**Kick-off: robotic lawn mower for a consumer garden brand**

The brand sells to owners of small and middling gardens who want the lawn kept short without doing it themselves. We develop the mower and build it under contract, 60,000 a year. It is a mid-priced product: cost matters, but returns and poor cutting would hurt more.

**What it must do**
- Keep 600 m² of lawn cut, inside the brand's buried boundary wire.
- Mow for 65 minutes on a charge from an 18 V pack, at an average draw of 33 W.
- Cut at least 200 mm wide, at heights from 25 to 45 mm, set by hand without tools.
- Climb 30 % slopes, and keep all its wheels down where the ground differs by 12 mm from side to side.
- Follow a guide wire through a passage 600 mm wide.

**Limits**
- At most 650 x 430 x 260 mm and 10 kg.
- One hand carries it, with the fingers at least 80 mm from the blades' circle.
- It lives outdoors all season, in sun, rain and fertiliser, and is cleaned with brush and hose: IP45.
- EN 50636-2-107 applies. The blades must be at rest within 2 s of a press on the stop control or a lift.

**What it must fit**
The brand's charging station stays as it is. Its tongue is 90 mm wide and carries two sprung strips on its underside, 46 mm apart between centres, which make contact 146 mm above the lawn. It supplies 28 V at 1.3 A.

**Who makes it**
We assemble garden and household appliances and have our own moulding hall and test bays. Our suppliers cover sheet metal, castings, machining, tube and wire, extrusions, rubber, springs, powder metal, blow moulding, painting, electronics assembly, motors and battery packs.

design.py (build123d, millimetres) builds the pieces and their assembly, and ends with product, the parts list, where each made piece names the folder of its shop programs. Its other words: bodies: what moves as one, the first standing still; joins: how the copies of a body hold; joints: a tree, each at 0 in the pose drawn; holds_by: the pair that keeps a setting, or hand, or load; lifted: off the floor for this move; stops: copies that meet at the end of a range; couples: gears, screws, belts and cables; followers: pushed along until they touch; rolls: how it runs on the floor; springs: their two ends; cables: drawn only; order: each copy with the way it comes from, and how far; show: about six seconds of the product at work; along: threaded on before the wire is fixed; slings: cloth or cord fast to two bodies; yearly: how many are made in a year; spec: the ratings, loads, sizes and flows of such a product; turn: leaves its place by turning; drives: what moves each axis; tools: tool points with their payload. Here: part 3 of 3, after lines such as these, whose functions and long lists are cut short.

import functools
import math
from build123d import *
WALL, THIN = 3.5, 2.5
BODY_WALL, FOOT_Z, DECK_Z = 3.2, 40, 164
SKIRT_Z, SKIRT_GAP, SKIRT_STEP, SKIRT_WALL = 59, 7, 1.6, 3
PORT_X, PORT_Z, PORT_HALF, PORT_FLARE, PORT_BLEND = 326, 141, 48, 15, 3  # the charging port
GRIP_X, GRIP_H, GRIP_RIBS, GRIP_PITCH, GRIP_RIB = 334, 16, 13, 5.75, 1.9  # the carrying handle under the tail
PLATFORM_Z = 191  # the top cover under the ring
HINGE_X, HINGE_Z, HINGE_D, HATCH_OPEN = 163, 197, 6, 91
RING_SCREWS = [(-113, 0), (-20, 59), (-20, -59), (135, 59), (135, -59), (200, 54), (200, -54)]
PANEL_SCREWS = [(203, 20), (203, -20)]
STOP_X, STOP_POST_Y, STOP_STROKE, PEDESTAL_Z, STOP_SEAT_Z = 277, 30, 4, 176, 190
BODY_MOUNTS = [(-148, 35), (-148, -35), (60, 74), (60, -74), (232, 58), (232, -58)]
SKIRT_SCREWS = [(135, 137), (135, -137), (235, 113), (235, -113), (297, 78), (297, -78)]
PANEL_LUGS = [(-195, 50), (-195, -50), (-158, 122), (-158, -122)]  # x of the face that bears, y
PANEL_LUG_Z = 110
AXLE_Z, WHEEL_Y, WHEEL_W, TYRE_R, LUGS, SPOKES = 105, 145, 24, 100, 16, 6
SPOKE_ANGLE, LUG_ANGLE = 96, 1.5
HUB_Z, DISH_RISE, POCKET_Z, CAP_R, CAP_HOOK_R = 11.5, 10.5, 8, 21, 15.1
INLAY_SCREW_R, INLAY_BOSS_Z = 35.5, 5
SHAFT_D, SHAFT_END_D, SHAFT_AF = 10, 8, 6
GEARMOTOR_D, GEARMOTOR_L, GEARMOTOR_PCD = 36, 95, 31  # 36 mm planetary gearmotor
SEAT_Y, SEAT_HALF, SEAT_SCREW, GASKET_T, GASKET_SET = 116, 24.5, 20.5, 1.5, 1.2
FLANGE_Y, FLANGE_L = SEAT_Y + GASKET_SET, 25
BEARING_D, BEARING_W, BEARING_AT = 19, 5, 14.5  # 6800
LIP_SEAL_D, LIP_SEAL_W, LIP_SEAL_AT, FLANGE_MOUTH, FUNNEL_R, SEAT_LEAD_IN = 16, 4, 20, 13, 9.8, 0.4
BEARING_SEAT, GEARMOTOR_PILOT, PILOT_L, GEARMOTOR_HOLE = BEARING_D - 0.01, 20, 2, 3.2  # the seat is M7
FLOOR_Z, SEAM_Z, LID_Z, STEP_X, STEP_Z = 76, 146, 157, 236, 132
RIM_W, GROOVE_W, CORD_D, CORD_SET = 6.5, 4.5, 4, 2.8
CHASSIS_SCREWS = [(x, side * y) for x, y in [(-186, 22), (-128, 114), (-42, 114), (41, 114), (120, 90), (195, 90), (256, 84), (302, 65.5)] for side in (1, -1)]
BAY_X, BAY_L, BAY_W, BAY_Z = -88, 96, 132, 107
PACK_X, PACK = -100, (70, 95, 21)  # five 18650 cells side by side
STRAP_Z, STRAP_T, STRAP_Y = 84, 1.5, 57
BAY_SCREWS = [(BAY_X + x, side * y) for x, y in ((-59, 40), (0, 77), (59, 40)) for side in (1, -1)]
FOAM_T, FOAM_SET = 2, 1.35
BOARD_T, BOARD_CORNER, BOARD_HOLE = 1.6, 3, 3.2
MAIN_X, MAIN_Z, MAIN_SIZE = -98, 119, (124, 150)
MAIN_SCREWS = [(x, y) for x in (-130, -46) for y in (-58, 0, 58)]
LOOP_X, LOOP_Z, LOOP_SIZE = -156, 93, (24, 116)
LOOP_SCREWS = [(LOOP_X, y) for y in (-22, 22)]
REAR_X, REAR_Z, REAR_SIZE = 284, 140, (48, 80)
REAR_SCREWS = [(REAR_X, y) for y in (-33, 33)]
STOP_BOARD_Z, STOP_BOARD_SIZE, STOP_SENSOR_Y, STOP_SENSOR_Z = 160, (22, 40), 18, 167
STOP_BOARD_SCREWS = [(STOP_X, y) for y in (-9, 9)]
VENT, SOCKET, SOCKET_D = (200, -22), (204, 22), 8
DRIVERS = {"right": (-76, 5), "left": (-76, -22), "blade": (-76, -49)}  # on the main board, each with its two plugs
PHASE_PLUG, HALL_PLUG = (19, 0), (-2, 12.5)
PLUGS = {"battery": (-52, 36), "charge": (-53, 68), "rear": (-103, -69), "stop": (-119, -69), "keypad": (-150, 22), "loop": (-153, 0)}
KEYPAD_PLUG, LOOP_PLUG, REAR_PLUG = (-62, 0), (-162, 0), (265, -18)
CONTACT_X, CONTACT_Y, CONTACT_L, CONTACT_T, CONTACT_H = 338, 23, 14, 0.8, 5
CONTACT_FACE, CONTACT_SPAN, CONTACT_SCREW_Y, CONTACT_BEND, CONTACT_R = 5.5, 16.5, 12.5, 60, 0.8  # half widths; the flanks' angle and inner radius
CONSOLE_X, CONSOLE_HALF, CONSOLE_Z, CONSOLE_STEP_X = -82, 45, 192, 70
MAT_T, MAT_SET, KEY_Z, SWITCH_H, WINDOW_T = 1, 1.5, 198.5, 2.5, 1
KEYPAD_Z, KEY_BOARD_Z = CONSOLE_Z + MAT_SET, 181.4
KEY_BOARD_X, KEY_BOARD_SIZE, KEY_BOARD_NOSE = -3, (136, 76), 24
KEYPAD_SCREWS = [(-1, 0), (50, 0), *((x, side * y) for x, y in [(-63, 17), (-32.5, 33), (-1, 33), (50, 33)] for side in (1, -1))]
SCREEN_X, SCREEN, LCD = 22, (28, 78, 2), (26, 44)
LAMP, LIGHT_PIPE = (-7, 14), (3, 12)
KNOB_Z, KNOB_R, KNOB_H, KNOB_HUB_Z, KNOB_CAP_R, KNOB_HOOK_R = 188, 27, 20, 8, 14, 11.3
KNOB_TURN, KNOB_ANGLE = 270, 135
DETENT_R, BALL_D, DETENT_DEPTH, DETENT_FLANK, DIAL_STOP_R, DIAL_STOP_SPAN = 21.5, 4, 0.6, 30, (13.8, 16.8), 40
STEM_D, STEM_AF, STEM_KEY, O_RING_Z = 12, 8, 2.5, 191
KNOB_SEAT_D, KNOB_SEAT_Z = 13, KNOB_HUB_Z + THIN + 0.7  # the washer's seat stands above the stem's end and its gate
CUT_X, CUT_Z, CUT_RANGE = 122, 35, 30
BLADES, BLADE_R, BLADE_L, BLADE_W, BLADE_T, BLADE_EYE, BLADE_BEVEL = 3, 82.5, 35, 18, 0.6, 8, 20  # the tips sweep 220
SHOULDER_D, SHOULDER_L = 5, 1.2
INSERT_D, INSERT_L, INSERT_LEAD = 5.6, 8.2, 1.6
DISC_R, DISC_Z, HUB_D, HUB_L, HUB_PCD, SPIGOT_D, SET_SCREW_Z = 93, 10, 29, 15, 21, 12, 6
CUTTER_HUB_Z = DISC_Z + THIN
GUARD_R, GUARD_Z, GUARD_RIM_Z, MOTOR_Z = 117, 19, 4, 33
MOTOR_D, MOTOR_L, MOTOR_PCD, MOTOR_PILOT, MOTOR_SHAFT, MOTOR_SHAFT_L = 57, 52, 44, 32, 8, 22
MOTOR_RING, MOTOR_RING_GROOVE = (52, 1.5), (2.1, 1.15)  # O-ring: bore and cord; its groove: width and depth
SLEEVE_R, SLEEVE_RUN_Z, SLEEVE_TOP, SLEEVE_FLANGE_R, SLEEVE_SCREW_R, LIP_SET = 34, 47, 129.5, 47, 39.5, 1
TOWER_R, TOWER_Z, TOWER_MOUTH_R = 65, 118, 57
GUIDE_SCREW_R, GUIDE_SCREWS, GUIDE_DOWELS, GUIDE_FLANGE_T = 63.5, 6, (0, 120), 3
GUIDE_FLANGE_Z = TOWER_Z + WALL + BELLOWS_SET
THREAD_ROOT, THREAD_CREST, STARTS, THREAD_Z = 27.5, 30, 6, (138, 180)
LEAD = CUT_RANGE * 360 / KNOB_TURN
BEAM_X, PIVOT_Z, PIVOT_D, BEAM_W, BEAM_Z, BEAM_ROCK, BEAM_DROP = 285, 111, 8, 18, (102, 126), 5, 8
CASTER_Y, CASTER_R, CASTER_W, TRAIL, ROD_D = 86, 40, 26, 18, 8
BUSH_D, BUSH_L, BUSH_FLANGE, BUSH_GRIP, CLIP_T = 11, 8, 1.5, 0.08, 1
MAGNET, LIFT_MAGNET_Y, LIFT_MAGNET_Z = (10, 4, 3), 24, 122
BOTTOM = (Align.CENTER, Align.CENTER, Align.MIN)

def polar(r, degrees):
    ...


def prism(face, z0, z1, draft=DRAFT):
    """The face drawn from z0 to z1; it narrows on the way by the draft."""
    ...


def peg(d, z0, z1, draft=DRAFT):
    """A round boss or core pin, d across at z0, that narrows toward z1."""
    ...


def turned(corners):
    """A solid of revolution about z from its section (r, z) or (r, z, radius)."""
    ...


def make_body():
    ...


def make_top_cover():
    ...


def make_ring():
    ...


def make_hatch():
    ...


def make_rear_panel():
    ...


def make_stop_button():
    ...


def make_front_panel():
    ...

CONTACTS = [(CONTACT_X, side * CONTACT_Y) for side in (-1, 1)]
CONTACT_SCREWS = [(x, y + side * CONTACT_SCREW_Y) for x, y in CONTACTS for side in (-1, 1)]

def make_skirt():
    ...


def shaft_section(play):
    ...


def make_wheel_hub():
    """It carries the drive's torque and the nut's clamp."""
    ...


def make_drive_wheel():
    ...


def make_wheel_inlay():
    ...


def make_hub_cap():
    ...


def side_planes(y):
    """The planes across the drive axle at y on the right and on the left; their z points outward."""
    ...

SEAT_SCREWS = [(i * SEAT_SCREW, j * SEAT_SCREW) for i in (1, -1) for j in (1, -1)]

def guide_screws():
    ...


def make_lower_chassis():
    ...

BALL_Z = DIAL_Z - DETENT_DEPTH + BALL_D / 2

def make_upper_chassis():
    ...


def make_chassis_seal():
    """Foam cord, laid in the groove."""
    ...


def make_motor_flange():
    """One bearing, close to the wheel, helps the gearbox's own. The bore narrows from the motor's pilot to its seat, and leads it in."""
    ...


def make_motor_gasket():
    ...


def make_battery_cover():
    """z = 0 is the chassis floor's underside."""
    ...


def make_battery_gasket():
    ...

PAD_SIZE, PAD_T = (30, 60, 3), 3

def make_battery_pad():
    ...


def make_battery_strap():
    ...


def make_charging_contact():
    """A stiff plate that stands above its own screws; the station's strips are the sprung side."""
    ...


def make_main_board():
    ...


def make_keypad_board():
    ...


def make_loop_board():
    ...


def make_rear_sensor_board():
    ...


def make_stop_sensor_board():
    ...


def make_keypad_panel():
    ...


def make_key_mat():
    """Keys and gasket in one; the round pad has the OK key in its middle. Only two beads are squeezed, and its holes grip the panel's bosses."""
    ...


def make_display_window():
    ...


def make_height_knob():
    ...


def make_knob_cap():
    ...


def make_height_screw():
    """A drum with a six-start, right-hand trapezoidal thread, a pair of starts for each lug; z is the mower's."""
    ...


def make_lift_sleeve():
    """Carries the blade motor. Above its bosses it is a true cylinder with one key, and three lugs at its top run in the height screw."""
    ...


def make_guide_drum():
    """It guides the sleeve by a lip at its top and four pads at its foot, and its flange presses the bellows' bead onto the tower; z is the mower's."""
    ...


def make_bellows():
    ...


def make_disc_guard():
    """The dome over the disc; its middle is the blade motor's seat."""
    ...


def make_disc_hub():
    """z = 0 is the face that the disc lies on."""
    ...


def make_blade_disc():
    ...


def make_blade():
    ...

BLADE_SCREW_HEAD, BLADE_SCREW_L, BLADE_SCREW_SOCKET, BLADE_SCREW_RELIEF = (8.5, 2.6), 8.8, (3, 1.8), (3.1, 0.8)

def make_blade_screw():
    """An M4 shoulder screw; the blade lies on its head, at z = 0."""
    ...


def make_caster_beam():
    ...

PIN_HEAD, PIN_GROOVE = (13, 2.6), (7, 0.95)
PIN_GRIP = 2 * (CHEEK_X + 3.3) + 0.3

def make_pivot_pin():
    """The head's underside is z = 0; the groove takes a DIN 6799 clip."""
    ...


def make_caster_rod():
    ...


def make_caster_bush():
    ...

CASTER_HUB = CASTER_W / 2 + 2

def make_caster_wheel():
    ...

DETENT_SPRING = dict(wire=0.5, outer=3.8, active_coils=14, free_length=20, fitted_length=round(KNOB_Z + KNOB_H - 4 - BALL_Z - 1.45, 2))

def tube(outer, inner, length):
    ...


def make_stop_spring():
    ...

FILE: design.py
def make_detent_spring():
    return tube(DETENT_SPRING["outer"], DETENT_SPRING["outer"] - 2 * DETENT_SPRING["wire"], DETENT_SPRING["fitted_length"])


# ---- Bought parts

SHAFT_SEAT = WHEEL_Y - FLANGE_Y
SHAFT_END = SHAFT_SEAT + HUB_Z + 9.4


def make_gearmotor():
    """Gearbox, motor and Hall sensor cap; z = 0 is the mounting face."""
    r = GEARMOTOR_D / 2
    with BuildPart() as case:
        add(turned([(0, -GEARMOTOR_L), (r - 2, -GEARMOTOR_L), (r - 1, 1 - GEARMOTOR_L), (r - 1, 8 - GEARMOTOR_L), (r, 8 - GEARMOTOR_L), (r, -46), (r - 1, -46), (r - 1, -43), (r, -43), (r, 0), (GEARMOTOR_PILOT / 2, 0), (GEARMOTOR_PILOT / 2, PILOT_L), (8.3, PILOT_L), (8.3, 1.5), (SHAFT_D / 2 + 0.03, 1.5), (SHAFT_D / 2 + 0.03, -12), (0, -12)]))
        with PolarLocations(GEARMOTOR_PCD / 2, 4):
            add(peg(3, 0, -7, 0), mode=Mode.SUBTRACT)
    return case.part


def make_gearmotor_shaft():
    """A slip fit in the bearing, and a lead-in for bearing and seal. The flats end short of the hub's face, so that the nut clamps the hub."""
    r, flats = SHAFT_D / 2 - 0.01, SHAFT_SEAT + HUB_Z - 1
    with BuildPart() as shaft:
        add(turned([(0, -12), (r, -12), (r, SHAFT_SEAT - 1), (r - 0.4, SHAFT_SEAT), (0, SHAFT_SEAT)]))
        add(prism(shaft_section(0), SHAFT_SEAT, flats, 0) & turned([(0, 0), (r, 0), (r, flats - 1.6), (r - 1.6, flats), (0, flats)]))
        add(peg(6, flats, SHAFT_END, 0))
    return shaft.part


def make_blade_motor():
    """z = 0 is the mounting face, and the shaft points down."""
    r = MOTOR_D / 2
    with BuildPart() as case:
        add(turned([(0, MOTOR_L), (r - 2, MOTOR_L), (r, MOTOR_L - 2), (r, MOTOR_L - 9), (r - 0.5, MOTOR_L - 9), (r - 0.5, 9), (r, 9), (r, 0), (MOTOR_PILOT / 2, 0), (MOTOR_PILOT / 2, -2), (MOTOR_SHAFT / 2 + 0.03, -2), (MOTOR_SHAFT / 2 + 0.03, 8), (22, 8), (22, MOTOR_L - 8), (0, MOTOR_L - 8)]))
        with Locations((-r - 2, 0, MOTOR_L - 9)):
            Box(8, 6.5, 10)  # the lead's outlet
        with PolarLocations(MOTOR_PCD / 2, 4, 45):
            add(peg(4, 0, 7.5, 0), mode=Mode.SUBTRACT)
    return case.part


def make_blade_rotor():
    shoulder, flat = CUTTER_HUB_Z + HUB_L - MOTOR_Z, CUTTER_HUB_Z + SET_SCREW_Z - MOTOR_Z
    with BuildPart() as rotor:
        add(peg(MOTOR_SHAFT, -MOTOR_SHAFT_L, 8, 0))
        add(peg(MOTOR_SHAFT + 4, shoulder, -2.5, 0))  # the centre screw draws the hub up against this shoulder
        add(peg(43, 8, MOTOR_L - 8.1, 0))
        add(Solid.make_box(2, 10, 7, Plane((MOTOR_SHAFT / 2 - 0.5, -5, flat - 3.5))), mode=Mode.SUBTRACT)  # for the set screw
        add(peg(4, -MOTOR_SHAFT_L, 10 - MOTOR_SHAFT_L, 0), mode=Mode.SUBTRACT)
    return rotor.part


def make_battery():
    with BuildPart() as pack:
        Box(*PACK, align=BOTTOM)
        fillet(pack.edges().filter_by(Axis.X), 6)
    return pack.part


def make_display():
    with BuildPart() as lcd:
        Box(*LCD, CONSOLE_Z - KEY_BOARD_Z - BOARD_T, align=BOTTOM)
    return lcd.part


SOCKET_FLANGE, SOCKET_NOSE, SOCKET_TAIL, PLUG_H = 2.5, 6, 9, 16


def make_charge_socket():
    """z = 0 is the face that seals on the lid."""
    with BuildPart() as socket:
        with BuildSketch():
            RegularPolygon(5.5, 6, major_radius=False)
        extrude(amount=SOCKET_FLANGE)
        add(peg(SOCKET_D, -SOCKET_TAIL, SOCKET_FLANGE + SOCKET_NOSE, 0))
    return socket.part


def make_socket_nut():
    with BuildPart() as nut:
        with BuildSketch():
            RegularPolygon(5.5, 6, major_radius=False)
            Circle(SOCKET_D / 2, mode=Mode.SUBTRACT)
        extrude(amount=3)
    return nut.part


def make_charge_plug():
    """An angled plug; its lead leaves toward +x."""
    with BuildPart() as angled:
        add(turned([(SOCKET_D / 2, 0), (5.5, 0), (5.5, 7), (4.5, 7), (4.5, PLUG_H, 2), (0, PLUG_H), (0, SOCKET_NOSE), (SOCKET_D / 2, SOCKET_NOSE)]))
        add(Plane.YZ.shift_origin((0, 0, PLUG_H - 4.5)) * peg(7, 0, 12, 3))
    return angled.part


SET_SCREW_L = 10


def make_set_screw():
    with BuildPart() as set_screw:
        add(turned([(0, 0), (2, 0), (2, 0.45 - SET_SCREW_L), (1.55, -SET_SCREW_L), (0, -SET_SCREW_L)]))
        with BuildSketch():
            RegularPolygon(1, 6, major_radius=False)
        extrude(amount=-3, mode=Mode.SUBTRACT)
    return set_screw.part


def make_insert():
    with BuildPart() as insert:
        add(turned([(2.1, 0), (INSERT_D / 2, 0), (INSERT_D / 2, 0.4 - INSERT_L), (INSERT_D / 2 - 0.3, -INSERT_L), (2, -INSERT_L), (2, -INSERT_LEAD), (2.1, -INSERT_LEAD)]))
    return insert.part


def make_vent_plug():
    with BuildPart() as vent:
        add(turned([(0, WALL + 2), (5, WALL + 2), (5.5, WALL + 1.5), (5.5, WALL), (3.2, WALL), (3.2, 0), (4, 0), (2.6, -2), (2, -2), (2, WALL + 1), (0, WALL + 1)]))
    return vent.part


def make_ball():
    with BuildPart() as ball:
        Sphere(BALL_D / 2)
    return ball.part


def o_ring(bore, cord):
    with BuildPart() as ring:
        Torus((bore + cord) / 2, cord / 2)
    return ring.part


def pan_screw(d, length, head, high, point):
    """The origin is under the head, and the shank points to -z."""
    with BuildPart() as screw:
        add(turned([(0, high), (head * 0.33, high), (head / 2, high * 0.55), (head / 2, 0), (d / 2, 0), (d / 2, point - length), (d / 2 - min(point, d * 0.4), -length), (0, -length)]))
        with Locations((0, 0, high)):
            Box(head * 0.55, d * 0.22, high, mode=Mode.SUBTRACT)
            Box(d * 0.22, head * 0.55, high, mode=Mode.SUBTRACT)
    return screw.part


def lock_nut(d, flats, body, high):
    with BuildPart() as nut:
        with BuildSketch():
            RegularPolygon(flats / 2, 6, major_radius=False)
        extrude(amount=body)
        add(Pos(0, 0, body) * Solid.make_cone(0.47 * flats, 0.4 * flats, high - body))
        Cylinder(d / 2, 3 * high, mode=Mode.SUBTRACT)
    return nut.part


E_CLIP_T = 0.9


def make_e_clip():
    with BuildPart() as clip:
        add(tube(14, PIN_GROOVE[0], E_CLIP_T))
        with Locations((5, 0)):
            Box(10, 5.8, 2, mode=Mode.SUBTRACT)
    return clip.part


# ---- Where the copies stand

FLIP = Rot(180, 0, 0)

SIDES = (-1, 1)  # left, right
SEATS, FLANGES = ([plane.location for plane in reversed(side_planes(y))] for y in (SEAT_Y, FLANGE_Y))
WHEEL_TURN = Rot(0, 0, SPOKE_ANGLE)
WHEELS = [plane.location * WHEEL_TURN for plane in reversed(side_planes(WHEEL_Y))]
CUTTER, KNOB = Pos(CUT_X, 0, CUT_Z), Pos(CUT_X, 0, 0) * Rot(0, 0, KNOB_ANGLE)
BLADE_PIVOTS = [CUTTER * Rot(0, 0, 360 * k / BLADES) * Pos(BLADE_R, 0) for k in range(BLADES)]
CASTERS = [Pos(BEAM_X, side * CASTER_Y) for side in SIDES]
CASTER_AXLES = [place * Pos(TRAIL, 0, CASTER_R) * Rot(90, 0, 0) for place in CASTERS]
PIVOT = Pos(BEAM_X + PIN_GRIP / 2, 0, PIVOT_Z) * Rot(0, 90, 0) * Rot(0, 0, 180)
STOP_POSTS = [(STOP_X, side * STOP_POST_Y) for side in SIDES]
BALL_AT = (CUT_X + polar(DETENT_R, KNOB_ANGLE)[0], polar(DETENT_R, KNOB_ANGLE)[1], BALL_Z)
DETENT_TOP_Z = KNOB_Z + KNOB_H - 4
PLAY = 0.2  # end float of the casters
LARGE_WASHER, HUB_WASHER, ROD_WASHER, CONTACT_WASHER = (12, 4.3, 1), (12, 4.3, 1.6), (16, 8.4, 1.6), (7, 3.2, 0.5)  # ISO 7093 M4; DIN 7349 M4; ISO 7089 M8 and M3
STOP_WASHER_Z = PEDESTAL_Z - BODY_WALL - LARGE_WASHER[2]


def at(spots, z):
    return [Pos(x, y, z) for x, y in spots]


def round_about(r, count, start=0):
    return [Pos(*polar(r, start + 360 * k / count)) for k in range(count)]


if __name__ == "__main__":
    screw, short_screw = (pan_screw(3.5, length, 6.6, 2.9, 2.8) for length in (13, 9.5))
    small_screw, stub_screw = pan_screw(2.9, 9.5, 5.5, 2.4, 2.3), pan_screw(3, 8, 5.7, 2.5, 2.4)
    m3x8, m3x10 = (pan_screw(3, length, 5.6, 2.4, 0.35) for length in (8, 10))
    m4x10, m4x12 = (pan_screw(4, length, 8, 3.1, 0.45) for length in (10, 12))
    inner_ring, outer_ring, lip_seal = tube(12.9, SHAFT_D, BEARING_W), tube(BEARING_D, 12.96, BEARING_W), tube(LIP_SEAL_D, SHAFT_D, LIP_SEAL_W)
    large_washer, rod_washer, push_on_clip, magnet = tube(*LARGE_WASHER), tube(*ROD_WASHER), tube(15, ROD_D, CLIP_T), tube(*MAGNET)
    flange, motor_gasket, gearmotor, gearmotor_shaft = make_motor_flange(), make_motor_gasket(), make_gearmotor(), make_gearmotor_shaft()
    wheel, wheel_hub, inlay, hub_cap = make_drive_wheel(), make_wheel_hub(), make_wheel_inlay(), make_hub_cap()
    blade, blade_screw, contact, stop_spring = make_blade(), make_blade_screw(), make_charging_contact(), make_stop_spring()
    rod, bush, caster_wheel = make_caster_rod(), make_caster_bush(), make_caster_wheel()
    lift_magnets = [(BEAM_X, side * LIFT_MAGNET_Y) for side in SIDES]
    assembly = Compound(children=[
        Pos() * make_lower_chassis(),  # Lower chassis-1
        Pos(0, 0, SEAM_Z - CORD_D / 2) * make_chassis_seal(),  # Chassis seal-1
        Pos() * make_upper_chassis(),  # Upper chassis-1
        *[place * screw for place in at(CHASSIS_SCREWS, SEAM_Z + WALL)],  # Chassis screw
        Pos(*SOCKET, LID_Z) * make_charge_socket(),  # Charge socket-1
        Pos(*SOCKET, LID_Z - WALL) * FLIP * make_socket_nut(),  # Socket nut-1
        Pos(*SOCKET, LID_Z + SOCKET_FLANGE) * make_charge_plug(),  # Charge plug-1
        Pos(*VENT, LID_Z - WALL) * make_vent_plug(),  # Vent plug-1
        *[place * motor_gasket for place in SEATS],  # Motor gasket
        *[place * flange for place in FLANGES],  # Motor flange
        *[place * spot * screw for place in FLANGES for spot in at(SEAT_SCREWS, WALL)],  # Flange screw
        *[place * gearmotor for place in FLANGES],  # Gearmotor
        *[place * WHEEL_TURN * gearmotor_shaft for place in FLANGES],  # Gearmotor shaft
        *[place * spot * Pos(0, 0, WALL) * m3x8 for place in FLANGES for spot in round_about(GEARMOTOR_PCD / 2, 4)],  # Gearmotor screw
        *[place * Pos(0, 0, BEARING_AT) * outer_ring for place in FLANGES],  # Bearing outer ring
        *[place * Pos(0, 0, BEARING_AT) * inner_ring for place in FLANGES],  # Bearing inner ring
        *[place * Pos(0, 0, LIP_SEAL_AT) * lip_seal for place in FLANGES],  # Lip seal
        *[place * wheel for place in WHEELS],  # Drive wheel
        *[place * wheel_hub for place in WHEELS],  # Wheel hub
        *[place * inlay for place in WHEELS],  # Wheel inlay
        *[place * spot * Pos(0, 0, INLAY_BOSS_Z - THIN) * FLIP * small_screw for place in WHEELS for spot in round_about(INLAY_SCREW_R, SPOKES // 2)],  # Inlay screw
        *[place * Pos(0, 0, HUB_Z) * tube(12, 6.4, 1.6) for place in WHEELS],  # Wheel washer
        *[place * Pos(0, 0, HUB_Z + 1.6) * lock_nut(6, 10, 5.2, 7) for place in WHEELS],  # Wheel nut
        *[place * hub_cap for place in WHEELS],  # Hub cap
        Pos(PACK_X, 0, STRAP_Z) * make_battery(),  # Battery-1
        Pos(PACK_X, 0, BAY_Z - PAD_T) * make_battery_pad(),  # Battery pad-1
        Pos(PACK_X, 0, STRAP_Z - STRAP_T) * make_battery_strap(),  # Battery strap-1
        *[Pos(PACK_X, side * STRAP_Y, STRAP_Z - STRAP_T) * FLIP * screw for side in SIDES],  # Strap screw
        Pos(BAY_X, 0, FLOOR_Z - FOAM_SET) * make_battery_gasket(),  # Battery gasket-1
        Pos(BAY_X, 0, FLOOR_Z) * make_battery_cover(),  # Battery cover-1
        *[place * FLIP * screw for place in at(BAY_SCREWS, FLOOR_Z - FOAM_SET - THIN)],  # Battery cover screw
        Pos(MAIN_X, 0, MAIN_Z) * make_main_board(),  # Main board-1
        Pos(LOOP_X, 0, LOOP_Z) * make_loop_board(),  # Loop board-1
        *[place * small_screw for place in at(MAIN_SCREWS, MAIN_Z + BOARD_T) + at(LOOP_SCREWS, LOOP_Z + BOARD_T)],  # Board screw
        Pos(REAR_X, 0, REAR_Z) * make_rear_sensor_board(),  # Rear sensor board-1
        *[place * stub_screw for place in at(REAR_SCREWS, REAR_Z + BOARD_T)],  # Rear board screw
        Pos(STOP_X, 0, STOP_BOARD_Z) * make_stop_sensor_board(),  # Stop sensor board-1
        *[place * FLIP * small_screw for place in at(STOP_BOARD_SCREWS, STOP_BOARD_Z)],  # Stop board screw
        Pos(KEY_BOARD_X, 0, KEY_BOARD_Z) * make_keypad_board(),  # Keypad board-1
        Pos(SCREEN_X, 0, KEY_BOARD_Z + BOARD_T) * make_display(),  # Display-1
        Pos() * make_key_mat(),  # Key mat-1
        Pos() * make_keypad_panel(),  # Keypad panel-1
        Pos(SCREEN_X, 0, KEYPAD_Z + WALL - WINDOW_T) * make_display_window(),  # Display window-1
        Pos(*LAMP, KEYPAD_Z + WALL - LIGHT_PIPE[1]) * tube(LIGHT_PIPE[0], 0, LIGHT_PIPE[1]),  # Light pipe-1
        *[place * FLIP * small_screw for place in at(KEYPAD_SCREWS, KEY_BOARD_Z)],  # Keypad screw
        KNOB * make_height_screw(),  # Height screw-1
        KNOB * Pos(0, 0, O_RING_Z) * o_ring(9, 2),  # Stem O-ring-1
        KNOB * Pos(0, 0, KNOB_Z) * make_height_knob(),  # Height knob-1
        KNOB * Pos(0, 0, KNOB_Z) * make_knob_cap(),  # Knob cap-1
        KNOB * Pos(0, 0, KNOB_Z + KNOB_SEAT_Z) * large_washer,  # Knob washer-1
        KNOB * Pos(0, 0, KNOB_Z + KNOB_SEAT_Z + LARGE_WASHER[2]) * short_screw,  # Knob screw-1
        Pos(*BALL_AT) * make_ball(),  # Detent ball-1
        Pos(*BALL_AT[:2], DETENT_TOP_Z - DETENT_SPRING["fitted_length"]) * make_detent_spring(),  # Detent spring-1
        CUTTER * make_lift_sleeve(),  # Lift sleeve-1
        Pos(CUT_X, 0, 0) * make_bellows(),  # Bellows-1
        Pos(CUT_X, 0, 0) * make_guide_drum(),  # Guide drum-1
        *[Pos(CUT_X, 0, 0) * place * screw for place in at(guide_screws(), GUIDE_FLANGE_Z + GUIDE_FLANGE_T)],  # Guide screw
        CUTTER * make_disc_guard(),  # Disc guard-1
        *[CUTTER * spot * Pos(0, 0, MOTOR_Z - WALL) * FLIP * screw for spot in round_about(SLEEVE_SCREW_R, 4, 22.5)],  # Guard screw
        CUTTER * Pos(0, 0, MOTOR_Z - MOTOR_RING_GROOVE[1] / 2) * o_ring(*MOTOR_RING),  # Motor O-ring-1
        CUTTER * Pos(0, 0, MOTOR_Z) * make_blade_motor(),  # Blade motor-1
        CUTTER * Pos(0, 0, MOTOR_Z) * make_blade_rotor(),  # Blade motor rotor-1
        *[CUTTER * spot * Pos(0, 0, MOTOR_Z - WALL) * FLIP * m4x10 for spot in round_about(MOTOR_PCD / 2, 4, 45)],  # Blade motor screw
        CUTTER * Pos(0, 0, CUTTER_HUB_Z) * make_disc_hub(),  # Disc hub-1
        CUTTER * Pos(MOTOR_SHAFT / 2 - 0.5, 0, CUTTER_HUB_Z + SET_SCREW_Z) * Rot(0, 90, 0) * Pos(0, 0, SET_SCREW_L) * make_set_screw(),  # Hub set screw-1
        CUTTER * Pos(0, 0, DISC_Z) * FLIP * tube(*HUB_WASHER),  # Hub washer-1
        CUTTER * Pos(0, 0, DISC_Z - HUB_WASHER[2]) * FLIP * m4x10,  # Hub screw-1
        CUTTER * make_blade_disc(),  # Blade disc-1
        *[CUTTER * spot * Pos(0, 0, DISC_Z) * FLIP * m4x12 for spot in round_about(HUB_PCD / 2, 3, 60)],  # Disc screw
        *[place * Pos(0, 0, SHOULDER_L) * FLIP * make_insert() for place in BLADE_PIVOTS],  # Blade insert
        *[place * blade for place in BLADE_PIVOTS],  # Blade
        *[place * blade_screw for place in BLADE_PIVOTS],  # Blade screw
        Pos(BEAM_X, 0, 0) * make_caster_beam(),  # Caster beam-1
        *[place * magnet for place in at(lift_magnets, LIFT_MAGNET_Z)],  # Lift magnet
        *[place * small_screw for place in at(lift_magnets, LIFT_MAGNET_Z + MAGNET[2])],  # Magnet screw
        PIVOT * make_pivot_pin(),  # Pivot pin-1
        PIVOT * Pos(0, 0, -PIN_GRIP - E_CLIP_T - 0.02) * make_e_clip(),  # Pivot clip-1
        *[place * end * bush for place in CASTERS for end in (Pos(0, 0, BEAM_Z[0]), Pos(0, 0, BEAM_Z[1]) * FLIP)],  # Caster bush
        *[place * rod for place in CASTERS],  # Caster rod
        *[place * Pos(0, 0, BEAM_Z[0] - BUSH_FLANGE) * FLIP * rod_washer for place in CASTERS],  # Stem collar
        *[place * Pos(0, 0, BEAM_Z[1] + BUSH_FLANGE + PLAY) * push_on_clip for place in CASTERS],  # Stem clip
        *[place * Pos(0, 0, -CASTER_HUB - PLAY) * FLIP * rod_washer for place in CASTER_AXLES],  # Axle collar
        *[place * caster_wheel for place in CASTER_AXLES],  # Caster wheel
        *[place * Pos(0, 0, CASTER_HUB + PLAY) * rod_washer for place in CASTER_AXLES],  # Axle washer
        *[place * Pos(0, 0, CASTER_HUB + PLAY + ROD_WASHER[2]) * push_on_clip for place in CASTER_AXLES],  # Axle clip
        Pos() * make_body(),  # Body-1
        *[place * screw for place in at(BODY_MOUNTS, DECK_Z)],  # Body screw
        Pos() * make_front_panel(),  # Front panel-1
        *[Pos(x + 2.45, y, PANEL_LUG_Z) * Rot(0, 90, 0) * short_screw for x, y in PANEL_LUGS],  # Front panel screw
        Pos() * make_skirt(),  # Skirt-1
        *[place * screw for place in at(SKIRT_SCREWS, DECK_Z)],  # Skirt screw
        *[place * contact for place in at(CONTACTS, PORT_Z)],  # Charging contact
        *[place * m3x10 for place in at(CONTACT_SCREWS, PORT_Z + CONTACT_T)],  # Contact screw
        *[place * FLIP * tube(*CONTACT_WASHER) for place in at(CONTACT_SCREWS, PORT_Z - SKIRT_WALL)],  # Contact washer
        *[place * FLIP * lock_nut(3, 5.5, 2.4, 4) for place in at(CONTACT_SCREWS, PORT_Z - SKIRT_WALL - CONTACT_WASHER[2])],  # Contact nut
        Pos() * make_stop_button(),  # Stop button-1
        *[place * stop_spring for place in at(STOP_POSTS, PEDESTAL_Z)],  # Stop spring
        *[place * large_washer for place in at(STOP_POSTS, STOP_WASHER_Z)],  # Stop washer
        *[place * FLIP * magnet for place in at(STOP_POSTS, STOP_WASHER_Z)],  # Stop magnet
        *[place * FLIP * screw for place in at(STOP_POSTS, STOP_WASHER_Z - MAGNET[2])],  # Stop screw
        Pos() * make_top_cover(),  # Top cover-1
        Pos() * make_ring(),  # Ring-1
        Pos() * make_hatch(),  # Hatch-1
        Pos() * make_rear_panel(),  # Rear panel-1
        *[place * FLIP * small_screw for place in at(RING_SCREWS + PANEL_SCREWS, PLATFORM_Z - THIN)],  # Ring screw
    ])


# ---- The product

UP, DOWN, BACK, FORWARD = [0, 0, 1], [0, 0, -1], [1, 0, 0], [-1, 0, 0]
NAMES = ("left", "right")
CHARCOAL, BLACK, TURQUOISE, ORANGE = "#4a4c4b plastic", "#1b1b1c plastic", "#00b4c4 plastic", "#f26a1b plastic"
MADE = {
    "Body": ("ASA", CHARCOAL), "Top cover": ("ASA", "#858787 plastic"), "Front panel": ("PP", BLACK), "Skirt": ("PP", BLACK),
    "Ring": ("ASA", TURQUOISE), "Hatch": ("PC", "#0b0b0c glossy plastic"), "Rear panel": ("PC", "#0b0b0c glossy plastic"), "Stop button": ("ASA", ORANGE),
    "Drive wheel": ("PP-GF30", BLACK), "Wheel hub": ("sintered stainless steel", "stainless steel"), "Wheel inlay": ("ASA", TURQUOISE), "Hub cap": ("PP", BLACK),
    "Lower chassis": ("PP-GF30", BLACK), "Upper chassis": ("PP-GF30", BLACK), "Motor flange": ("aluminium A380", "aluminium"), "Motor gasket": ("rubber EPDM", "black rubber"),
    "Battery cover": ("PP-GF30", BLACK), "Battery gasket": ("foam", "dark grey foam"), "Battery pad": ("foam", "dark grey foam"), "Battery strap": ("stainless steel 304", "stainless steel"),
    "Main board": ("FR4", "green"), "Keypad board": ("FR4", "green"), "Loop board": ("FR4", "green"), "Rear sensor board": ("FR4", "green"), "Stop sensor board": ("FR4", "green"), "Charging contact": ("brass C260", "nickel"),
    "Keypad panel": ("ASA", "#7c7e7f plastic"), "Key mat": ("silicone", "black rubber"), "Display window": ("PC", "clear"),
    "Height knob": ("ASA", BLACK), "Knob cap": ("ASA", ORANGE), "Height screw": ("acetal (POM)", "white plastic"), "Detent spring": ("stainless steel 304", "stainless steel"),
    "Lift sleeve": ("PP-GF30", BLACK), "Guide drum": ("acetal (POM)", "white plastic"), "Bellows": ("rubber EPDM", "black rubber"), "Disc guard": ("PP-GF30", BLACK), "Disc hub": ("aluminium 6061-T6", "aluminium"),
    "Blade disc": ("PA6-GF30", BLACK), "Blade": ("stainless steel 420", "stainless steel"), "Blade screw": ("bolt steel 23MnB4", "zinc steel"),
    "Caster beam": ("PP-GF30", BLACK), "Pivot pin": ("cold-heading steel C10C", "zinc steel"), "Caster bush": ("acetal (POM)", "white plastic"),
    "Caster rod": ("mild steel S235", "zinc steel"), "Caster wheel": ("PP", BLACK), "Stop spring": ("stainless steel 304", "stainless steel"),
}
# The blade motor's, the disc's and the hub's screws carry a thread-locking patch, which their standard names can't say
STANDARD = {
    "TAPPING 3.5x13": ["Chassis screw", "Flange screw", "Strap screw", "Battery cover screw", "Body screw", "Skirt screw", "Stop screw", "Guide screw"],
    "TAPPING 2.9x9.5": ["Inlay screw", "Board screw", "Keypad screw", "Ring screw", "Magnet screw", "Stop board screw"],
    "TAPPING 3.5x9.5": ["Knob screw", "Front panel screw"], "TAPPING 3x8": ["Rear board screw"],
    "ISO7045 M3x10": ["Contact screw"], "ISO7089 M3": ["Contact washer"], "ISO10511 M3": ["Contact nut"], "ISO7045 M4x10": ["Blade motor screw", "Hub screw"], "ISO7045 M4x12": ["Disc screw"], "ISO4026 M4x10": ["Hub set screw"],
    "ISO7089 M6": ["Wheel washer"], "ISO7040 M6": ["Wheel nut"], "ISO7089 M8": ["Axle washer"], "DIN6799 7": ["Pivot clip"],
    "BEARING 6800 2RS": ["Bearing outer ring", "Bearing inner ring"], "ORING 9x2": ["Stem O-ring"], "ORING 52x1.5": ["Motor O-ring"], "BALL 4": ["Detent ball"],
}
GEARMOTOR = "brushless gear motor 36 mm, 71:1, 18 V 1.2 A, 2.5 N m at 34 rpm, with Hall sensors and lead"
BLADE_MOTOR = "brushless motor 57 mm, 18 V 56 W 4.5 A, with Hall sensors, sealed ball bearings and lead"


def tapped(d, pitch, pcd, start, depth):
    return [{"male": False, "d": d, "pitch": pitch, "from": [*polar(pcd / 2, start + 90 * k), 0], "to": [*polar(pcd / 2, start + 90 * k), depth]} for k in range(4)]


def thread(male, d, pitch, start, end):
    return {"male": male, "d": d, "pitch": pitch, "from": [0, 0, start], "to": [0, 0, end]}


def bought(name, material, finish, grams, **more):
    return {"bought": name, "material": material, "finish": finish, "grams": grams, **more}


pieces = {name: {"folder": name.lower().replace(" ", "_"), "material": material, "finish": finish} for name, (material, finish) in MADE.items()}
pieces["Disc hub"]["threads"] = [
    *({"male": False, "d": 4, "pitch": 0.7, "from": [*polar(HUB_PCD / 2, 60 + 120 * k), 0], "to": [*polar(HUB_PCD / 2, 60 + 120 * k), HUB_L]} for k in range(3)),
    {"male": False, "d": 4, "pitch": 0.7, "from": [HUB_D / 2, 0, SET_SCREW_Z], "to": [MOTOR_SHAFT / 2, 0, SET_SCREW_Z]},
]
pieces["Blade screw"]["threads"] = [{"male": True, "d": 4, "pitch": 0.7, "from": [0, 0, SHOULDER_L + BLADE_SCREW_RELIEF[1]], "to": [0, 0, BLADE_SCREW_L]}]
STAINLESS = {"material": "stainless steel 304", "finish": "stainless steel"}
pieces.update({name: {"bought": size, **(STAINLESS if size.startswith(("TAPPING", "ISO", "DIN", "BALL")) else {})} for size, names in STANDARD.items() for name in names})
pieces.update({
    "Gearmotor": bought(GEARMOTOR, "steel", "steel", 480, threads=tapped(3, 0.5, GEARMOTOR_PCD, 0, -7)),
    "Gearmotor shaft": bought(GEARMOTOR, "steel", "steel", 40, threads=[{"male": True, "d": 6, "pitch": 1, "from": [0, 0, SHAFT_SEAT + HUB_Z - 1], "to": [0, 0, SHAFT_END]}]),
    "Blade motor": bought(BLADE_MOTOR, "steel", "blackened steel", 430, threads=tapped(4, 0.7, MOTOR_PCD, 45, 7.5)),
    "Blade motor rotor": bought(BLADE_MOTOR, "steel", "steel", 180, threads=[thread(False, 4, 0.7, -MOTOR_SHAFT_L, 10 - MOTOR_SHAFT_L)]),
    "Battery": bought("lithium-ion battery pack 5S1P 18 V 2.0 Ah, with protection circuit, thermistor and lead", "lithium-ion cells", "blue plastic", 300),
    "Display": bought("graphic LCD module 128 x 64, 3.3 V, blue backlight", "glass", "#2a5fd0 plastic", 14),
    "Light pipe": bought("round light pipe 3 x 12", "PC", "clear", 0.1),
    "Blade insert": bought("knurled brass press-in insert M4 x 8.2, counterbored", "brass", "brass", 0.8, threads=[{"male": False, "d": 4, "pitch": 0.7, "from": [0, 0, -INSERT_LEAD], "to": [0, 0, -INSERT_L]}]),
    # the O-ring that lies in a groove under each sealing screw's head isn't drawn
    "Gearmotor screw": bought("sealing screw M3 x 8, pan head with O-ring and thread-locking patch", "stainless steel 304", "stainless steel", 0.8, threads=[{"male": True, "d": 3, "pitch": 0.5, "from": [0, 0, 0], "to": [0, 0, -8]}]),
    "Guard screw": bought("thread-forming sealing screw 3.5 x 13, pan head with O-ring", "stainless steel 304", "stainless steel", 1.3, threads=[{"male": True, "d": 3.5, "pitch": -1.6, "from": [0, 0, 0], "to": [0, 0, -13]}]),
    **{name: bought("neodymium ring magnet 10 x 4 x 3, epoxy coated, south face marked", "NdFeB", "black plastic", 1.5) for name in ("Lift magnet", "Stop magnet")},
    "Lip seal": bought("radial lip seal 10 x 16 x 4 NBR", "rubber NBR", "black rubber", 1.2),
    "Chassis seal": bought("EPDM foam cord 4 mm", "foam", "dark grey foam", 8),
    # the socket's O-ring and the pins and key of socket and plug aren't drawn
    "Charge socket": bought("keyed M8 panel socket, IP67, 60 V 4 A, with O-ring and lead", "brass", "nickel", 6, threads=[thread(True, SOCKET_D, 0.5, 0, -SOCKET_TAIL), thread(True, SOCKET_D, 1, SOCKET_FLANGE, SOCKET_FLANGE + SOCKET_NOSE)]),
    "Socket nut": bought("thin nut M8 x 0.5", "brass", "nickel", 1.3, threads=[thread(False, SOCKET_D, 0.5, 0, 3)]),
    "Charge plug": bought("keyed M8 angled plug with coupling nut, IP67, 60 V 4 A, with lead", "TPU", "black rubber", 5, threads=[thread(False, SOCKET_D, 1, 0, SOCKET_NOSE)]),
    "Vent plug": bought("push-in membrane vent for a 6 mm hole", "TPE", "black rubber", 0.3),
    # plain washers, welded to the rod on the side away from the bush or wheel, and plated with it
    **{name: {"bought": "ISO7089 M8", "material": "mild steel S235", "finish": "zinc steel"} for name in ("Stem collar", "Axle collar")},
    **{name: bought("large washer ISO 7093 M4", "stainless steel 304", "stainless steel", 0.8) for name in ("Knob washer", "Stop washer")},
    "Hub washer": bought("heavy washer DIN 7349 M4", "stainless steel 304", "stainless steel", 1.2),
    **{name: bought("push-on clip for an 8 mm shaft", "stainless spring steel 301", "stainless steel", 0.5) for name in ("Stem clip", "Axle clip")},
})


def copies(name, count, first=1):
    return [f"{name}-{k}" for k in range(first, first + count)]


def share(name, count, side):
    """The copies on the left (0) or on the right (1)."""
    return copies(name, count, 1 + side * count)


def put(names, way=None, travel=None, **more):
    return {"put": [names] if isinstance(names, str) else names, **({"from": way, "travel": travel} if way else {}), **more}


def spot(place):
    return [round(v, 3) for v in place.position]


def drive_unit(side):
    n, out, inward = side + 1, [0, SIDES[side], 0], [0, -SIDES[side], 0]
    return [
        {"group": f"{NAMES[side]} drive", "steps": [
            put(f"Motor flange-{n}"), put(f"Lip seal-{n}", inward, 35), put([f"Bearing outer ring-{n}", f"Bearing inner ring-{n}"], inward, 30),
            put([f"Gearmotor-{n}", f"Gearmotor shaft-{n}"], inward, 70), put(share("Gearmotor screw", 4, side), out, 40), put(f"Motor gasket-{n}", inward, 110)]},
        put(f"@{NAMES[side]} drive", out, 120), put(share("Flange screw", 4, side), out, 45),
    ]


def drive_wheel(side):
    n, out, inward = side + 1, [0, SIDES[side], 0], [0, -SIDES[side], 0]
    return [
        {"group": f"{NAMES[side]} wheel", "steps": [put(f"Wheel hub-{n}"), put(f"Drive wheel-{n}", out, 30), put(f"Wheel inlay-{n}", out, 30), put(share("Inlay screw", 3, side), inward, 20)]},
        put(f"@{NAMES[side]} wheel", out, 40), put(f"Wheel washer-{n}", out, 25), put(f"Wheel nut-{n}", out, 25), put(f"Hub cap-{n}", out, 25),
    ]


def caster(side):
    n, tip = side + 1, [0, -1, 0]
    return [
        {"group": f"{NAMES[side]} caster", "steps": [
            put(f"Caster rod-{n}"), put(f"Stem collar-{n}", UP, 45), put(f"Axle collar-{n}", tip, 45), put(f"Caster wheel-{n}", tip, 45), put(f"Axle washer-{n}", tip, 15), put(f"Axle clip-{n}", tip, 15)]},
        put(f"@{NAMES[side]} caster", DOWN, 45), put(f"Stem clip-{n}", UP, 15),
    ]


def cable(d, finish, start, *way):
    """From a point and the direction there, through points of the frame, to a point and the direction there."""
    *between, end = way
    points = [start[1], *between, end[1]]
    middle = [["frame", list(p), [b - a for a, b in zip(before, after)]] for before, p, after in zip(points, between, points[2:])]
    return {"d": d, "finish": finish, "through": [[start[0], list(start[1]), start[2]], *middle, [end[0], list(end[1]), end[2]]]}


def plug(place, offset=(0, 0)):
    return "frame", (place[0] + offset[0], place[1] + offset[1], MAIN_Z + BOARD_T), DOWN


def battery_wire(d, colour, offset):
    """From the pack up to the plug under the main board, with a loop that lets the pack come out first."""
    (x, y), end = PLUGS["battery"], PACK_X + PACK[0] / 2
    return cable(d, f"{colour} rubber", ("frame", (end, offset / 2 - 36, 90), BACK), (x + offset, -24, 87), (x + offset, 8, 84), (x + offset, y - 6, 87), (x + offset, y, 102), ("frame", (x + offset, y, MAIN_Z), UP))


def wheel_motor_lead(side, name, d, offset, x):
    end = plug(DRIVERS[name], offset)
    return cable(d, "black rubber", ("frame", (x, side * (FLANGE_Y - GEARMOTOR_L), AXLE_Z), [0, -side, 0]), (x - 3, side * 9, 118), (x - 18, (side * 9 + end[1][1]) / 2, 138), (end[1][0] + 14, end[1][1], 142), end)


def blade_motor_lead(d, offset, y):
    end = plug(DRIVERS["blade"], offset)
    return cable(d, "black rubber", ("cutter", (CUT_X - MOTOR_D / 2 - 3.5, y, CUT_Z + MOTOR_Z + MOTOR_L - 4), UP), (81, y, 136), (62, y - 6, 139), (36, end[1][1] + 16, 132), (-8, end[1][1] + 2, 138), (end[1][0] + 14, end[1][1], 142), end)


def rear_leads(start, way, by, y, name):
    """Two bundles side by side, from the chassis' tail past the tower, at y, to the main board."""
    end = PLUGS[name]
    points = [*by, (CUT_X, y, 138), (10, y, 136), (-50, end[1] + (y - end[1]) / 2, 141), (end[0] + 14, end[1], 141)]
    beside = lambda point, side: (point[0], point[1] + side * 1.1, point[2])
    return [cable(1.8, "grey plastic", ("frame", beside(start, side), way), *(beside(point, side) for point in points), plug(end, (0, side * 1.1))) for side in SIDES]


def contact_wire(side, colour):
    """Soldered to a contact's inner foot; it comes up through the deck and runs round the stop button's pedestal to the plug."""
    y, z, foot = side * 1.1, DECK_Z + 3.5 + side * 1.1, CONTACT_Y - CONTACT_SPAN + 1.5
    start = ("frame", (CONTACT_X - CONTACT_L / 2 + 2, side * foot, PORT_Z + CONTACT_T), UP)
    end = ("frame", (SOCKET[0] + 12, SOCKET[1] + y, LID_Z + SOCKET_FLANGE + PLUG_H - 4.5), FORWARD)
    return cable(2, f"{colour} rubber", start, (PORT_X + 3, y, 152), (PORT_X - 5, y, 157), (PORT_X - 13, y, DECK_Z + 2), (310, 14, z), (307, 44, z), (285, 58, z), (252, 55, z), (232, 34, z + 3), end)


product = {
    "name": "Robotic lawn mower",
    "yearly": 60000,
    "pieces": pieces,
    "bodies": {
        "frame": ["Lower chassis-1"],
        **{f"{name} wheel": [*(f"{piece}-{k + 1}" for piece in ("Drive wheel", "Wheel hub", "Wheel inlay", "Hub cap", "Wheel washer", "Wheel nut", "Gearmotor shaft", "Bearing inner ring")), *share("Inlay screw", 3, k)] for k, name in enumerate(NAMES)},
        "knob": ["Height knob-1", "Knob cap-1", "Knob washer-1", "Knob screw-1", "Height screw-1", "Stem O-ring-1", "Detent spring-1"],
        "detent": ["Detent ball-1"],
        "cutter": ["Lift sleeve-1", "Disc guard-1", "Motor O-ring-1", "Blade motor-1", *copies("Guard screw", 4), *copies("Blade motor screw", 4)],
        "disc": ["Blade disc-1", "Disc hub-1", "Hub set screw-1", "Hub washer-1", "Hub screw-1", "Blade motor rotor-1", *copies("Disc screw", 3), *copies("Blade insert", BLADES), *copies("Blade screw", BLADES)],
        **{f"blade {k + 1}": [f"Blade-{k + 1}"] for k in range(BLADES)},
        "beam": ["Caster beam-1", *copies("Lift magnet", 2), *copies("Magnet screw", 2), *copies("Caster bush", 4)],
        **{f"{name} caster": [f"{piece}-{k + 1}" for piece in ("Caster rod", "Stem collar", "Stem clip", "Axle collar", "Axle washer", "Axle clip")] for k, name in enumerate(NAMES)},
        **{f"{name} caster wheel": [f"Caster wheel-{k + 1}"] for k, name in enumerate(NAMES)},
        "hatch": ["Hatch-1"],
        "stop button": ["Stop button-1", *copies("Stop magnet", 2), *copies("Stop washer", 2), *copies("Stop screw", 2)],
    },
    "joins": [
        *([f"{name}-{n}", f"Motor flange-{n}", "press"] for name in ("Bearing outer ring", "Lip seal") for n in (1, 2)),
        *([f"Bearing inner ring-{n}", f"Gearmotor shaft-{n}", "glue"] for n in (1, 2)),  # retaining compound, so that no force goes into the gearbox
        *([f"Drive wheel-{n}", f"Wheel hub-{n}", "overmould"] for n in (1, 2)),
        *([f"Hub cap-{n}", f"Drive wheel-{n}", "snap"] for n in (1, 2)),
        *([name, "Blade disc-1", "press"] for name in copies("Blade insert", BLADES)),
        *([name, "Caster beam-1", "press"] for name in copies("Caster bush", 4)),
        *([f"{name}-{n}", f"Caster rod-{n}", "weld"] for name in ("Stem collar", "Axle collar") for n in (1, 2)),  # MIG
        *([f"{name}-{n}", f"Caster rod-{n}", "clamp"] for name in ("Stem clip", "Axle clip") for n in (1, 2)),
        ["Pivot pin-1", "Lower chassis-1", "press"], ["Pivot clip-1", "Pivot pin-1", "snap"],
        ["Battery pad-1", "Battery-1", "glue"], *([name, "Keypad panel-1", "glue"] for name in ("Display window-1", "Light pipe-1")), ["Display-1", "Keypad board-1", "solder"],
        ["Knob cap-1", "Height knob-1", "snap"], ["Top cover-1", "Body-1", "snap"],
    ],
    "joints": [
        *({"name": f"{name} wheel", "type": "hinge", "on": "frame", "moves": f"{name} wheel", "at": spot(WHEELS[k]), "axis": [0, -1, 0]} for k, name in enumerate(NAMES)),
        {"name": "height knob", "type": "hinge", "on": "frame", "moves": "knob", "at": [CUT_X, 0, O_RING_Z], "axis": UP, "range": [-KNOB_TURN / 2, KNOB_TURN / 2], "holds_by": ["Detent ball-1", "Upper chassis-1"]},
        {"name": "detent", "type": "slide", "on": "knob", "moves": "detent", "at": list(BALL_AT), "axis": UP, "range": [0, DETENT_DEPTH]},
        {"name": "cutting height", "type": "slide", "on": "frame", "moves": "cutter", "at": [CUT_X, 0, TOWER_Z], "axis": UP, "range": [-CUT_RANGE / 2, CUT_RANGE / 2]},
        {"name": "disc", "type": "hinge", "on": "cutter", "moves": "disc", "at": [CUT_X, 0, CUT_Z + MOTOR_Z], "axis": UP},
        *({"name": f"blade {k + 1}", "type": "hinge", "on": "disc", "moves": f"blade {k + 1}", "at": spot(place), "axis": UP} for k, place in enumerate(BLADE_PIVOTS)),
        {"name": "beam", "type": "turn-slide", "on": "frame", "moves": "beam", "at": [BEAM_X, 0, PIVOT_Z], "axis": UP, "about": BACK, "range": {"slide": [-BEAM_DROP, 0], "turn": [-BEAM_ROCK, BEAM_ROCK]}, "holds_by": "load", "lifted": True},
        *({"name": f"{name} swivel", "type": "hinge", "on": "beam", "moves": f"{name} caster", "at": [BEAM_X, SIDES[k] * CASTER_Y, PIVOT_Z], "axis": UP} for k, name in enumerate(NAMES)),
        *({"name": f"{name} caster wheel", "type": "hinge", "on": f"{name} caster", "moves": f"{name} caster wheel", "at": spot(CASTER_AXLES[k]), "axis": [0, -1, 0]} for k, name in enumerate(NAMES)),
        {"name": "hatch", "type": "hinge", "on": "frame", "moves": "hatch", "at": [HINGE_X, 0, HINGE_Z], "axis": [0, 1, 0], "range": [0, HATCH_OPEN], "holds_by": "hand"},
        {"name": "stop", "type": "slide", "on": "frame", "moves": "stop button", "at": [STOP_X, 0, PEDESTAL_Z], "axis": DOWN, "range": [0, STOP_STROKE]},
    ],
    "stops": [
        *({"joint": "height knob", "at": side * KNOB_TURN / 2, "between": ["Height knob-1", "Upper chassis-1"]} for side in SIDES),
        *({"joint": "beam.turn", "at": side * BEAM_ROCK, "between": ["Caster beam-1", "Lower chassis-1"]} for side in SIDES),
        *({"joint": "beam.slide", "at": end, "between": ["Caster beam-1", "Pivot pin-1"]} for end in (-BEAM_DROP, 0)),
        {"joint": "hatch", "at": 0, "between": ["Hatch-1", "Top cover-1"]}, {"joint": "hatch", "at": HATCH_OPEN, "between": ["Hatch-1", "Rear panel-1"]},
        {"joint": "stop", "at": 0, "between": ["Stop washer-1", "Body-1"]}, {"joint": "stop", "at": STOP_STROKE, "between": ["Stop button-1", "Body-1"]},
    ],
    "couples": [{"follows": "cutting height", "drive": "height knob", "ratio": -LEAD / 360, "starts": STARTS, "between": ["Lift sleeve-1", "Height screw-1"]}],
    "followers": [{"joint": "detent", "between": ["Detent ball-1", "Upper chassis-1"], "toward": -1}],

    "springs": [
        *({"copy": f"Stop spring-{k + 1}", "from": ["frame", [*post, PEDESTAL_Z]], "to": ["stop button", [*post, STOP_SEAT_Z]]} for k, post in enumerate(STOP_POSTS)),
        {"copy": "Detent spring-1", "from": ["detent", [*BALL_AT[:2], DETENT_TOP_Z - DETENT_SPRING["fitted_length"]]], "to": ["knob", [*BALL_AT[:2], DETENT_TOP_Z]]},
    ],
    "slings": [["Bellows-1", "frame", "cutter"]],
    "drives": [
        *({"joint": f"{name} wheel", "by": [f"Gearmotor-{k + 1}", f"Gearmotor shaft-{k + 1}"], "rated": 2.5, "peak": 5, "speed": 200} for k, name in enumerate(NAMES)),
        {"joint": "disc", "by": ["Blade motor-1", "Blade motor rotor-1"], "rated": 0.15, "peak": 0.165, "speed": 14400},
    ],
    "tools": [{"on": "Blade disc-1", "at": [CUT_X, 0, CUT_Z], "payload_kg": 0}],
    "rolls": {"along": FORWARD, "wheels": [*([f"{name} wheel", f"Drive wheel-{k + 1}"] for k, name in enumerate(NAMES)), *([f"{name} caster wheel", f"Caster wheel-{k + 1}"] for k, name in enumerate(NAMES))]},
    # Rails: battery 18 V, fused at 10 A; motor rail 18 V, 10 A, behind the main switch, which the power key closes and the controller holds;
    # logic 3.3 V, 0.5 A, from a step-down converter that runs from the motor rail or from the station; station 28 V, 1.3 A, from the two
    # contacts through the sealed plug and socket to a charger (21 V, 2 A at most) that needs neither controller nor a live pack.
    # Each wheel motor (1.2 A, 2.4 A peak) and the blade motor (2.8 A, 4.5 A peak) has a transistor bridge and a gate driver with its own current limit on the main board,
    # a 3-core lead for its phases and a 5-core lead for its Hall sensors. Either of the stop button's two Hall switches, a broken stop lead (two pairs) or a
    # controller in reset makes all three drivers cut the drive and short the windings; they stay supplied, so that this brake lasts.
    # An accelerometer on the main board, not drawn, like the other parts on the boards, tells the controller of a tilt beyond that of a 30 % slope.
    # The two lift sensors and the rear loop coil share the rear lead, of a supply pair and three signal cores. The front loop coils and the keypad board each have two twisted
    # pairs, for supply and for signals, and the power key has a core of its own.
    "cables": [
        battery_wire(2.5, "red", -6), battery_wire(2.5, "black", 6), battery_wire(1.3, "white", 2),
        *(wheel_motor_lead(side, name, *lead) for side, name in zip(SIDES, NAMES) for lead in ((3, PHASE_PLUG, -6), (2.5, HALL_PLUG, 6))),
        *(blade_motor_lead(*lead) for lead in ((3.5, PHASE_PLUG, -1.8), (2.5, HALL_PLUG, 1.8))),
        *(cable(d, "grey plastic", ("frame", (KEYPAD_PLUG[0], y, KEY_BOARD_Z), DOWN), (-68, 4 + y, 152), (-105, 14 + y, 141), (-138, 21 + y, 140), plug(PLUGS["keypad"], (0, y))) for d, y in ((1.8, -3), (1.8, 1), (1.2, 4))),
        *(cable(1.8, "grey plastic", ("frame", (LOOP_PLUG[0], y, LOOP_Z + BOARD_T), UP), (-166, y, 115), (-166, y, 131), (-160, y, 138), plug(PLUGS["loop"], (0, y))) for y in (-2, 2)),
        *rear_leads((*REAR_PLUG, REAR_Z + BOARD_T), UP, [(254, -20, 150), (205, -48, 140)], -62, "rear"),
        *rear_leads((STOP_X, 0, STOP_BOARD_Z), DOWN, [(266, -1, 150), (235, -12, 143), (190, -42, 139)], -56, "stop"),
        *rear_leads((*SOCKET, LID_Z - SOCKET_TAIL), DOWN, [(196, 34, 136), (170, 52, 138)], 62, "charge"),
        contact_wire(-1, "black"), contact_wire(1, "red"),
    ],
    "order": [
        put("Lower chassis-1"),
        {"group": "guide", "steps": [put("Guide drum-1"), put("Lift sleeve-1", DOWN, 80), put("Bellows-1", DOWN, 70)]}, put("@guide", UP, 110), put(copies("Guide screw", GUIDE_SCREWS), UP, 50),
        {"group": "height screw", "steps": [put("Height screw-1"), put("Stem O-ring-1", UP, 15)]}, put("@height screw", UP, 30, lead=LEAD, at=[CUT_X, 0, THREAD_Z[0]]),
        {"group": "blade motor", "steps": [
            put(["Blade motor-1", "Blade motor rotor-1"]), put("Disc hub-1", DOWN, 30), put("Hub washer-1", DOWN, 10), put("Hub screw-1", DOWN, 20), put("Hub set screw-1", BACK, 30),
            {"group": "guard", "steps": [put("Disc guard-1"), put("Motor O-ring-1", UP, 10)]}, put("@guard", DOWN, 40), put(copies("Blade motor screw", 4), DOWN, 40)]},
        put("@blade motor", DOWN, 70), put(copies("Guard screw", 4), DOWN, 45),
        *drive_unit(0), *drive_unit(1),
        put(["Loop board-1", "Rear sensor board-1"], UP, 70), put([*copies("Board screw", len(LOOP_SCREWS), len(MAIN_SCREWS) + 1), *copies("Rear board screw", 2)], UP, 80),
        put("Main board-1", UP, 40), put(copies("Board screw", len(MAIN_SCREWS)), UP, 45), put("Chassis seal-1", UP, 15),
        {"group": "upper chassis", "steps": [
            put("Upper chassis-1"), put(["Charge socket-1", "Vent plug-1", "Key mat-1"], UP, 20), put("Socket nut-1", DOWN, 20), put("Keypad panel-1", UP, 20), put(["Display window-1", "Light pipe-1"], UP, 15),
            {"group": "keypad board", "steps": [put("Keypad board-1"), put("Display-1", UP, 15)]}, put("@keypad board", DOWN, 55), put(copies("Keypad screw", len(KEYPAD_SCREWS)), DOWN, 55),
            put("Stop sensor board-1", DOWN, 30), put(copies("Stop board screw", 2), DOWN, 35)]},
        put("@upper chassis", UP, 70), put(copies("Chassis screw", len(CHASSIS_SCREWS)), UP, 30),
        {"group": "knob", "steps": [put("Height knob-1"), put("Detent spring-1", DOWN, 25), put("Detent ball-1", DOWN, 10)]},
        put("@knob", UP, 20), put("Knob washer-1", UP, 20), put("Knob screw-1", UP, 25), put("Knob cap-1", UP, 20),
        {"group": "battery", "steps": [put("Battery-1"), put("Battery pad-1", UP, 10)]}, put("@battery", DOWN, 40), put("Battery strap-1", DOWN, 20), put(copies("Strap screw", 2), DOWN, 30),
        {"group": "battery cover", "steps": [put("Battery cover-1"), put("Battery gasket-1", UP, 10)]}, put("@battery cover", DOWN, 20), put(copies("Battery cover screw", len(BAY_SCREWS)), DOWN, 25),
        {"group": "beam", "steps": [put("Caster beam-1"), put(["Caster bush-1", "Caster bush-3"], DOWN, 15), put(["Caster bush-2", "Caster bush-4", *copies("Lift magnet", 2)], UP, 15), put(copies("Magnet screw", 2), UP, 15), *caster(0), *caster(1)]},
        put("@beam", DOWN, 70), put("Pivot pin-1", BACK, 45), put("Pivot clip-1", DOWN, 20),
        *drive_wheel(0), *drive_wheel(1),
        {"group": "body", "steps": [
            put("Body-1"), put("Front panel-1", DOWN, 90), put(copies("Front panel screw", 4), BACK, 20),
            {"group": "skirt", "steps": [put("Skirt-1"), put(copies("Charging contact", 2), UP, 30), put(copies("Contact screw", 4), UP, 35), put(copies("Contact washer", 4), DOWN, 10), put(copies("Contact nut", 4), DOWN, 10)]},
            put("@skirt", DOWN, 130), put(copies("Skirt screw", len(SKIRT_SCREWS)), UP, 40),
            put(copies("Stop spring", 2), UP, 25), put("Stop button-1", UP, 40), put(copies("Stop washer", 2), DOWN, 20), put(copies("Stop magnet", 2), DOWN, 20), put(copies("Stop screw", 2), DOWN, 25)]},
        put("@body", UP, 190), put(copies("Body screw", len(BODY_MOUNTS)), UP, 40), put("Charge plug-1", UP, 25),
        {"group": "top cover", "steps": [put("Top cover-1"), put(["Hatch-1", "Rear panel-1"], UP, 35), put("Ring-1", UP, 35), put(copies("Ring screw", len(RING_SCREWS + PANEL_SCREWS)), DOWN, 25)]},
        put("@top cover", UP, 70),
        {"group": "disc", "steps": [put("Blade disc-1"), put(copies("Blade insert", BLADES), DOWN, 15), put(copies("Blade", BLADES), DOWN, 10), put(copies("Blade screw", BLADES), DOWN, 15)]},
        put("@disc", DOWN, 30), put(copies("Disc screw", 3), DOWN, 30),
    ],
    "show": [
        {"move": {"hatch": 80}, "seconds": 0.8},
        {"move": {"height knob": 90}, "seconds": 0.8},
        {"move": {"hatch": 0}, "seconds": 0.7},
        {"move": {"roll": 500, "disc": 2160}, "seconds": 2.2, "steady": True},
        {"move": {"left swivel": 180, "right swivel": 180, "roll": 380, "disc": 3240}, "seconds": 1.2},
        {"move": {"stop": STOP_STROKE}, "seconds": 0.3},
        {"move": {"stop": 0}, "seconds": 0.3},
    ],
    "spec": {
        "size": [580, 390, 230], "grams": 8300, "volts": 18, "watts": 33, "ip": 45, "run_hours": 1.08,
        "loads": [{"on": "Skirt-1", "newtons": 82, "way": BACK, "at": [GRIP_X, 0, SKIRT_Z + 1 + GRIP_H / 2]}],  # the mower hangs from its handle
    },
}
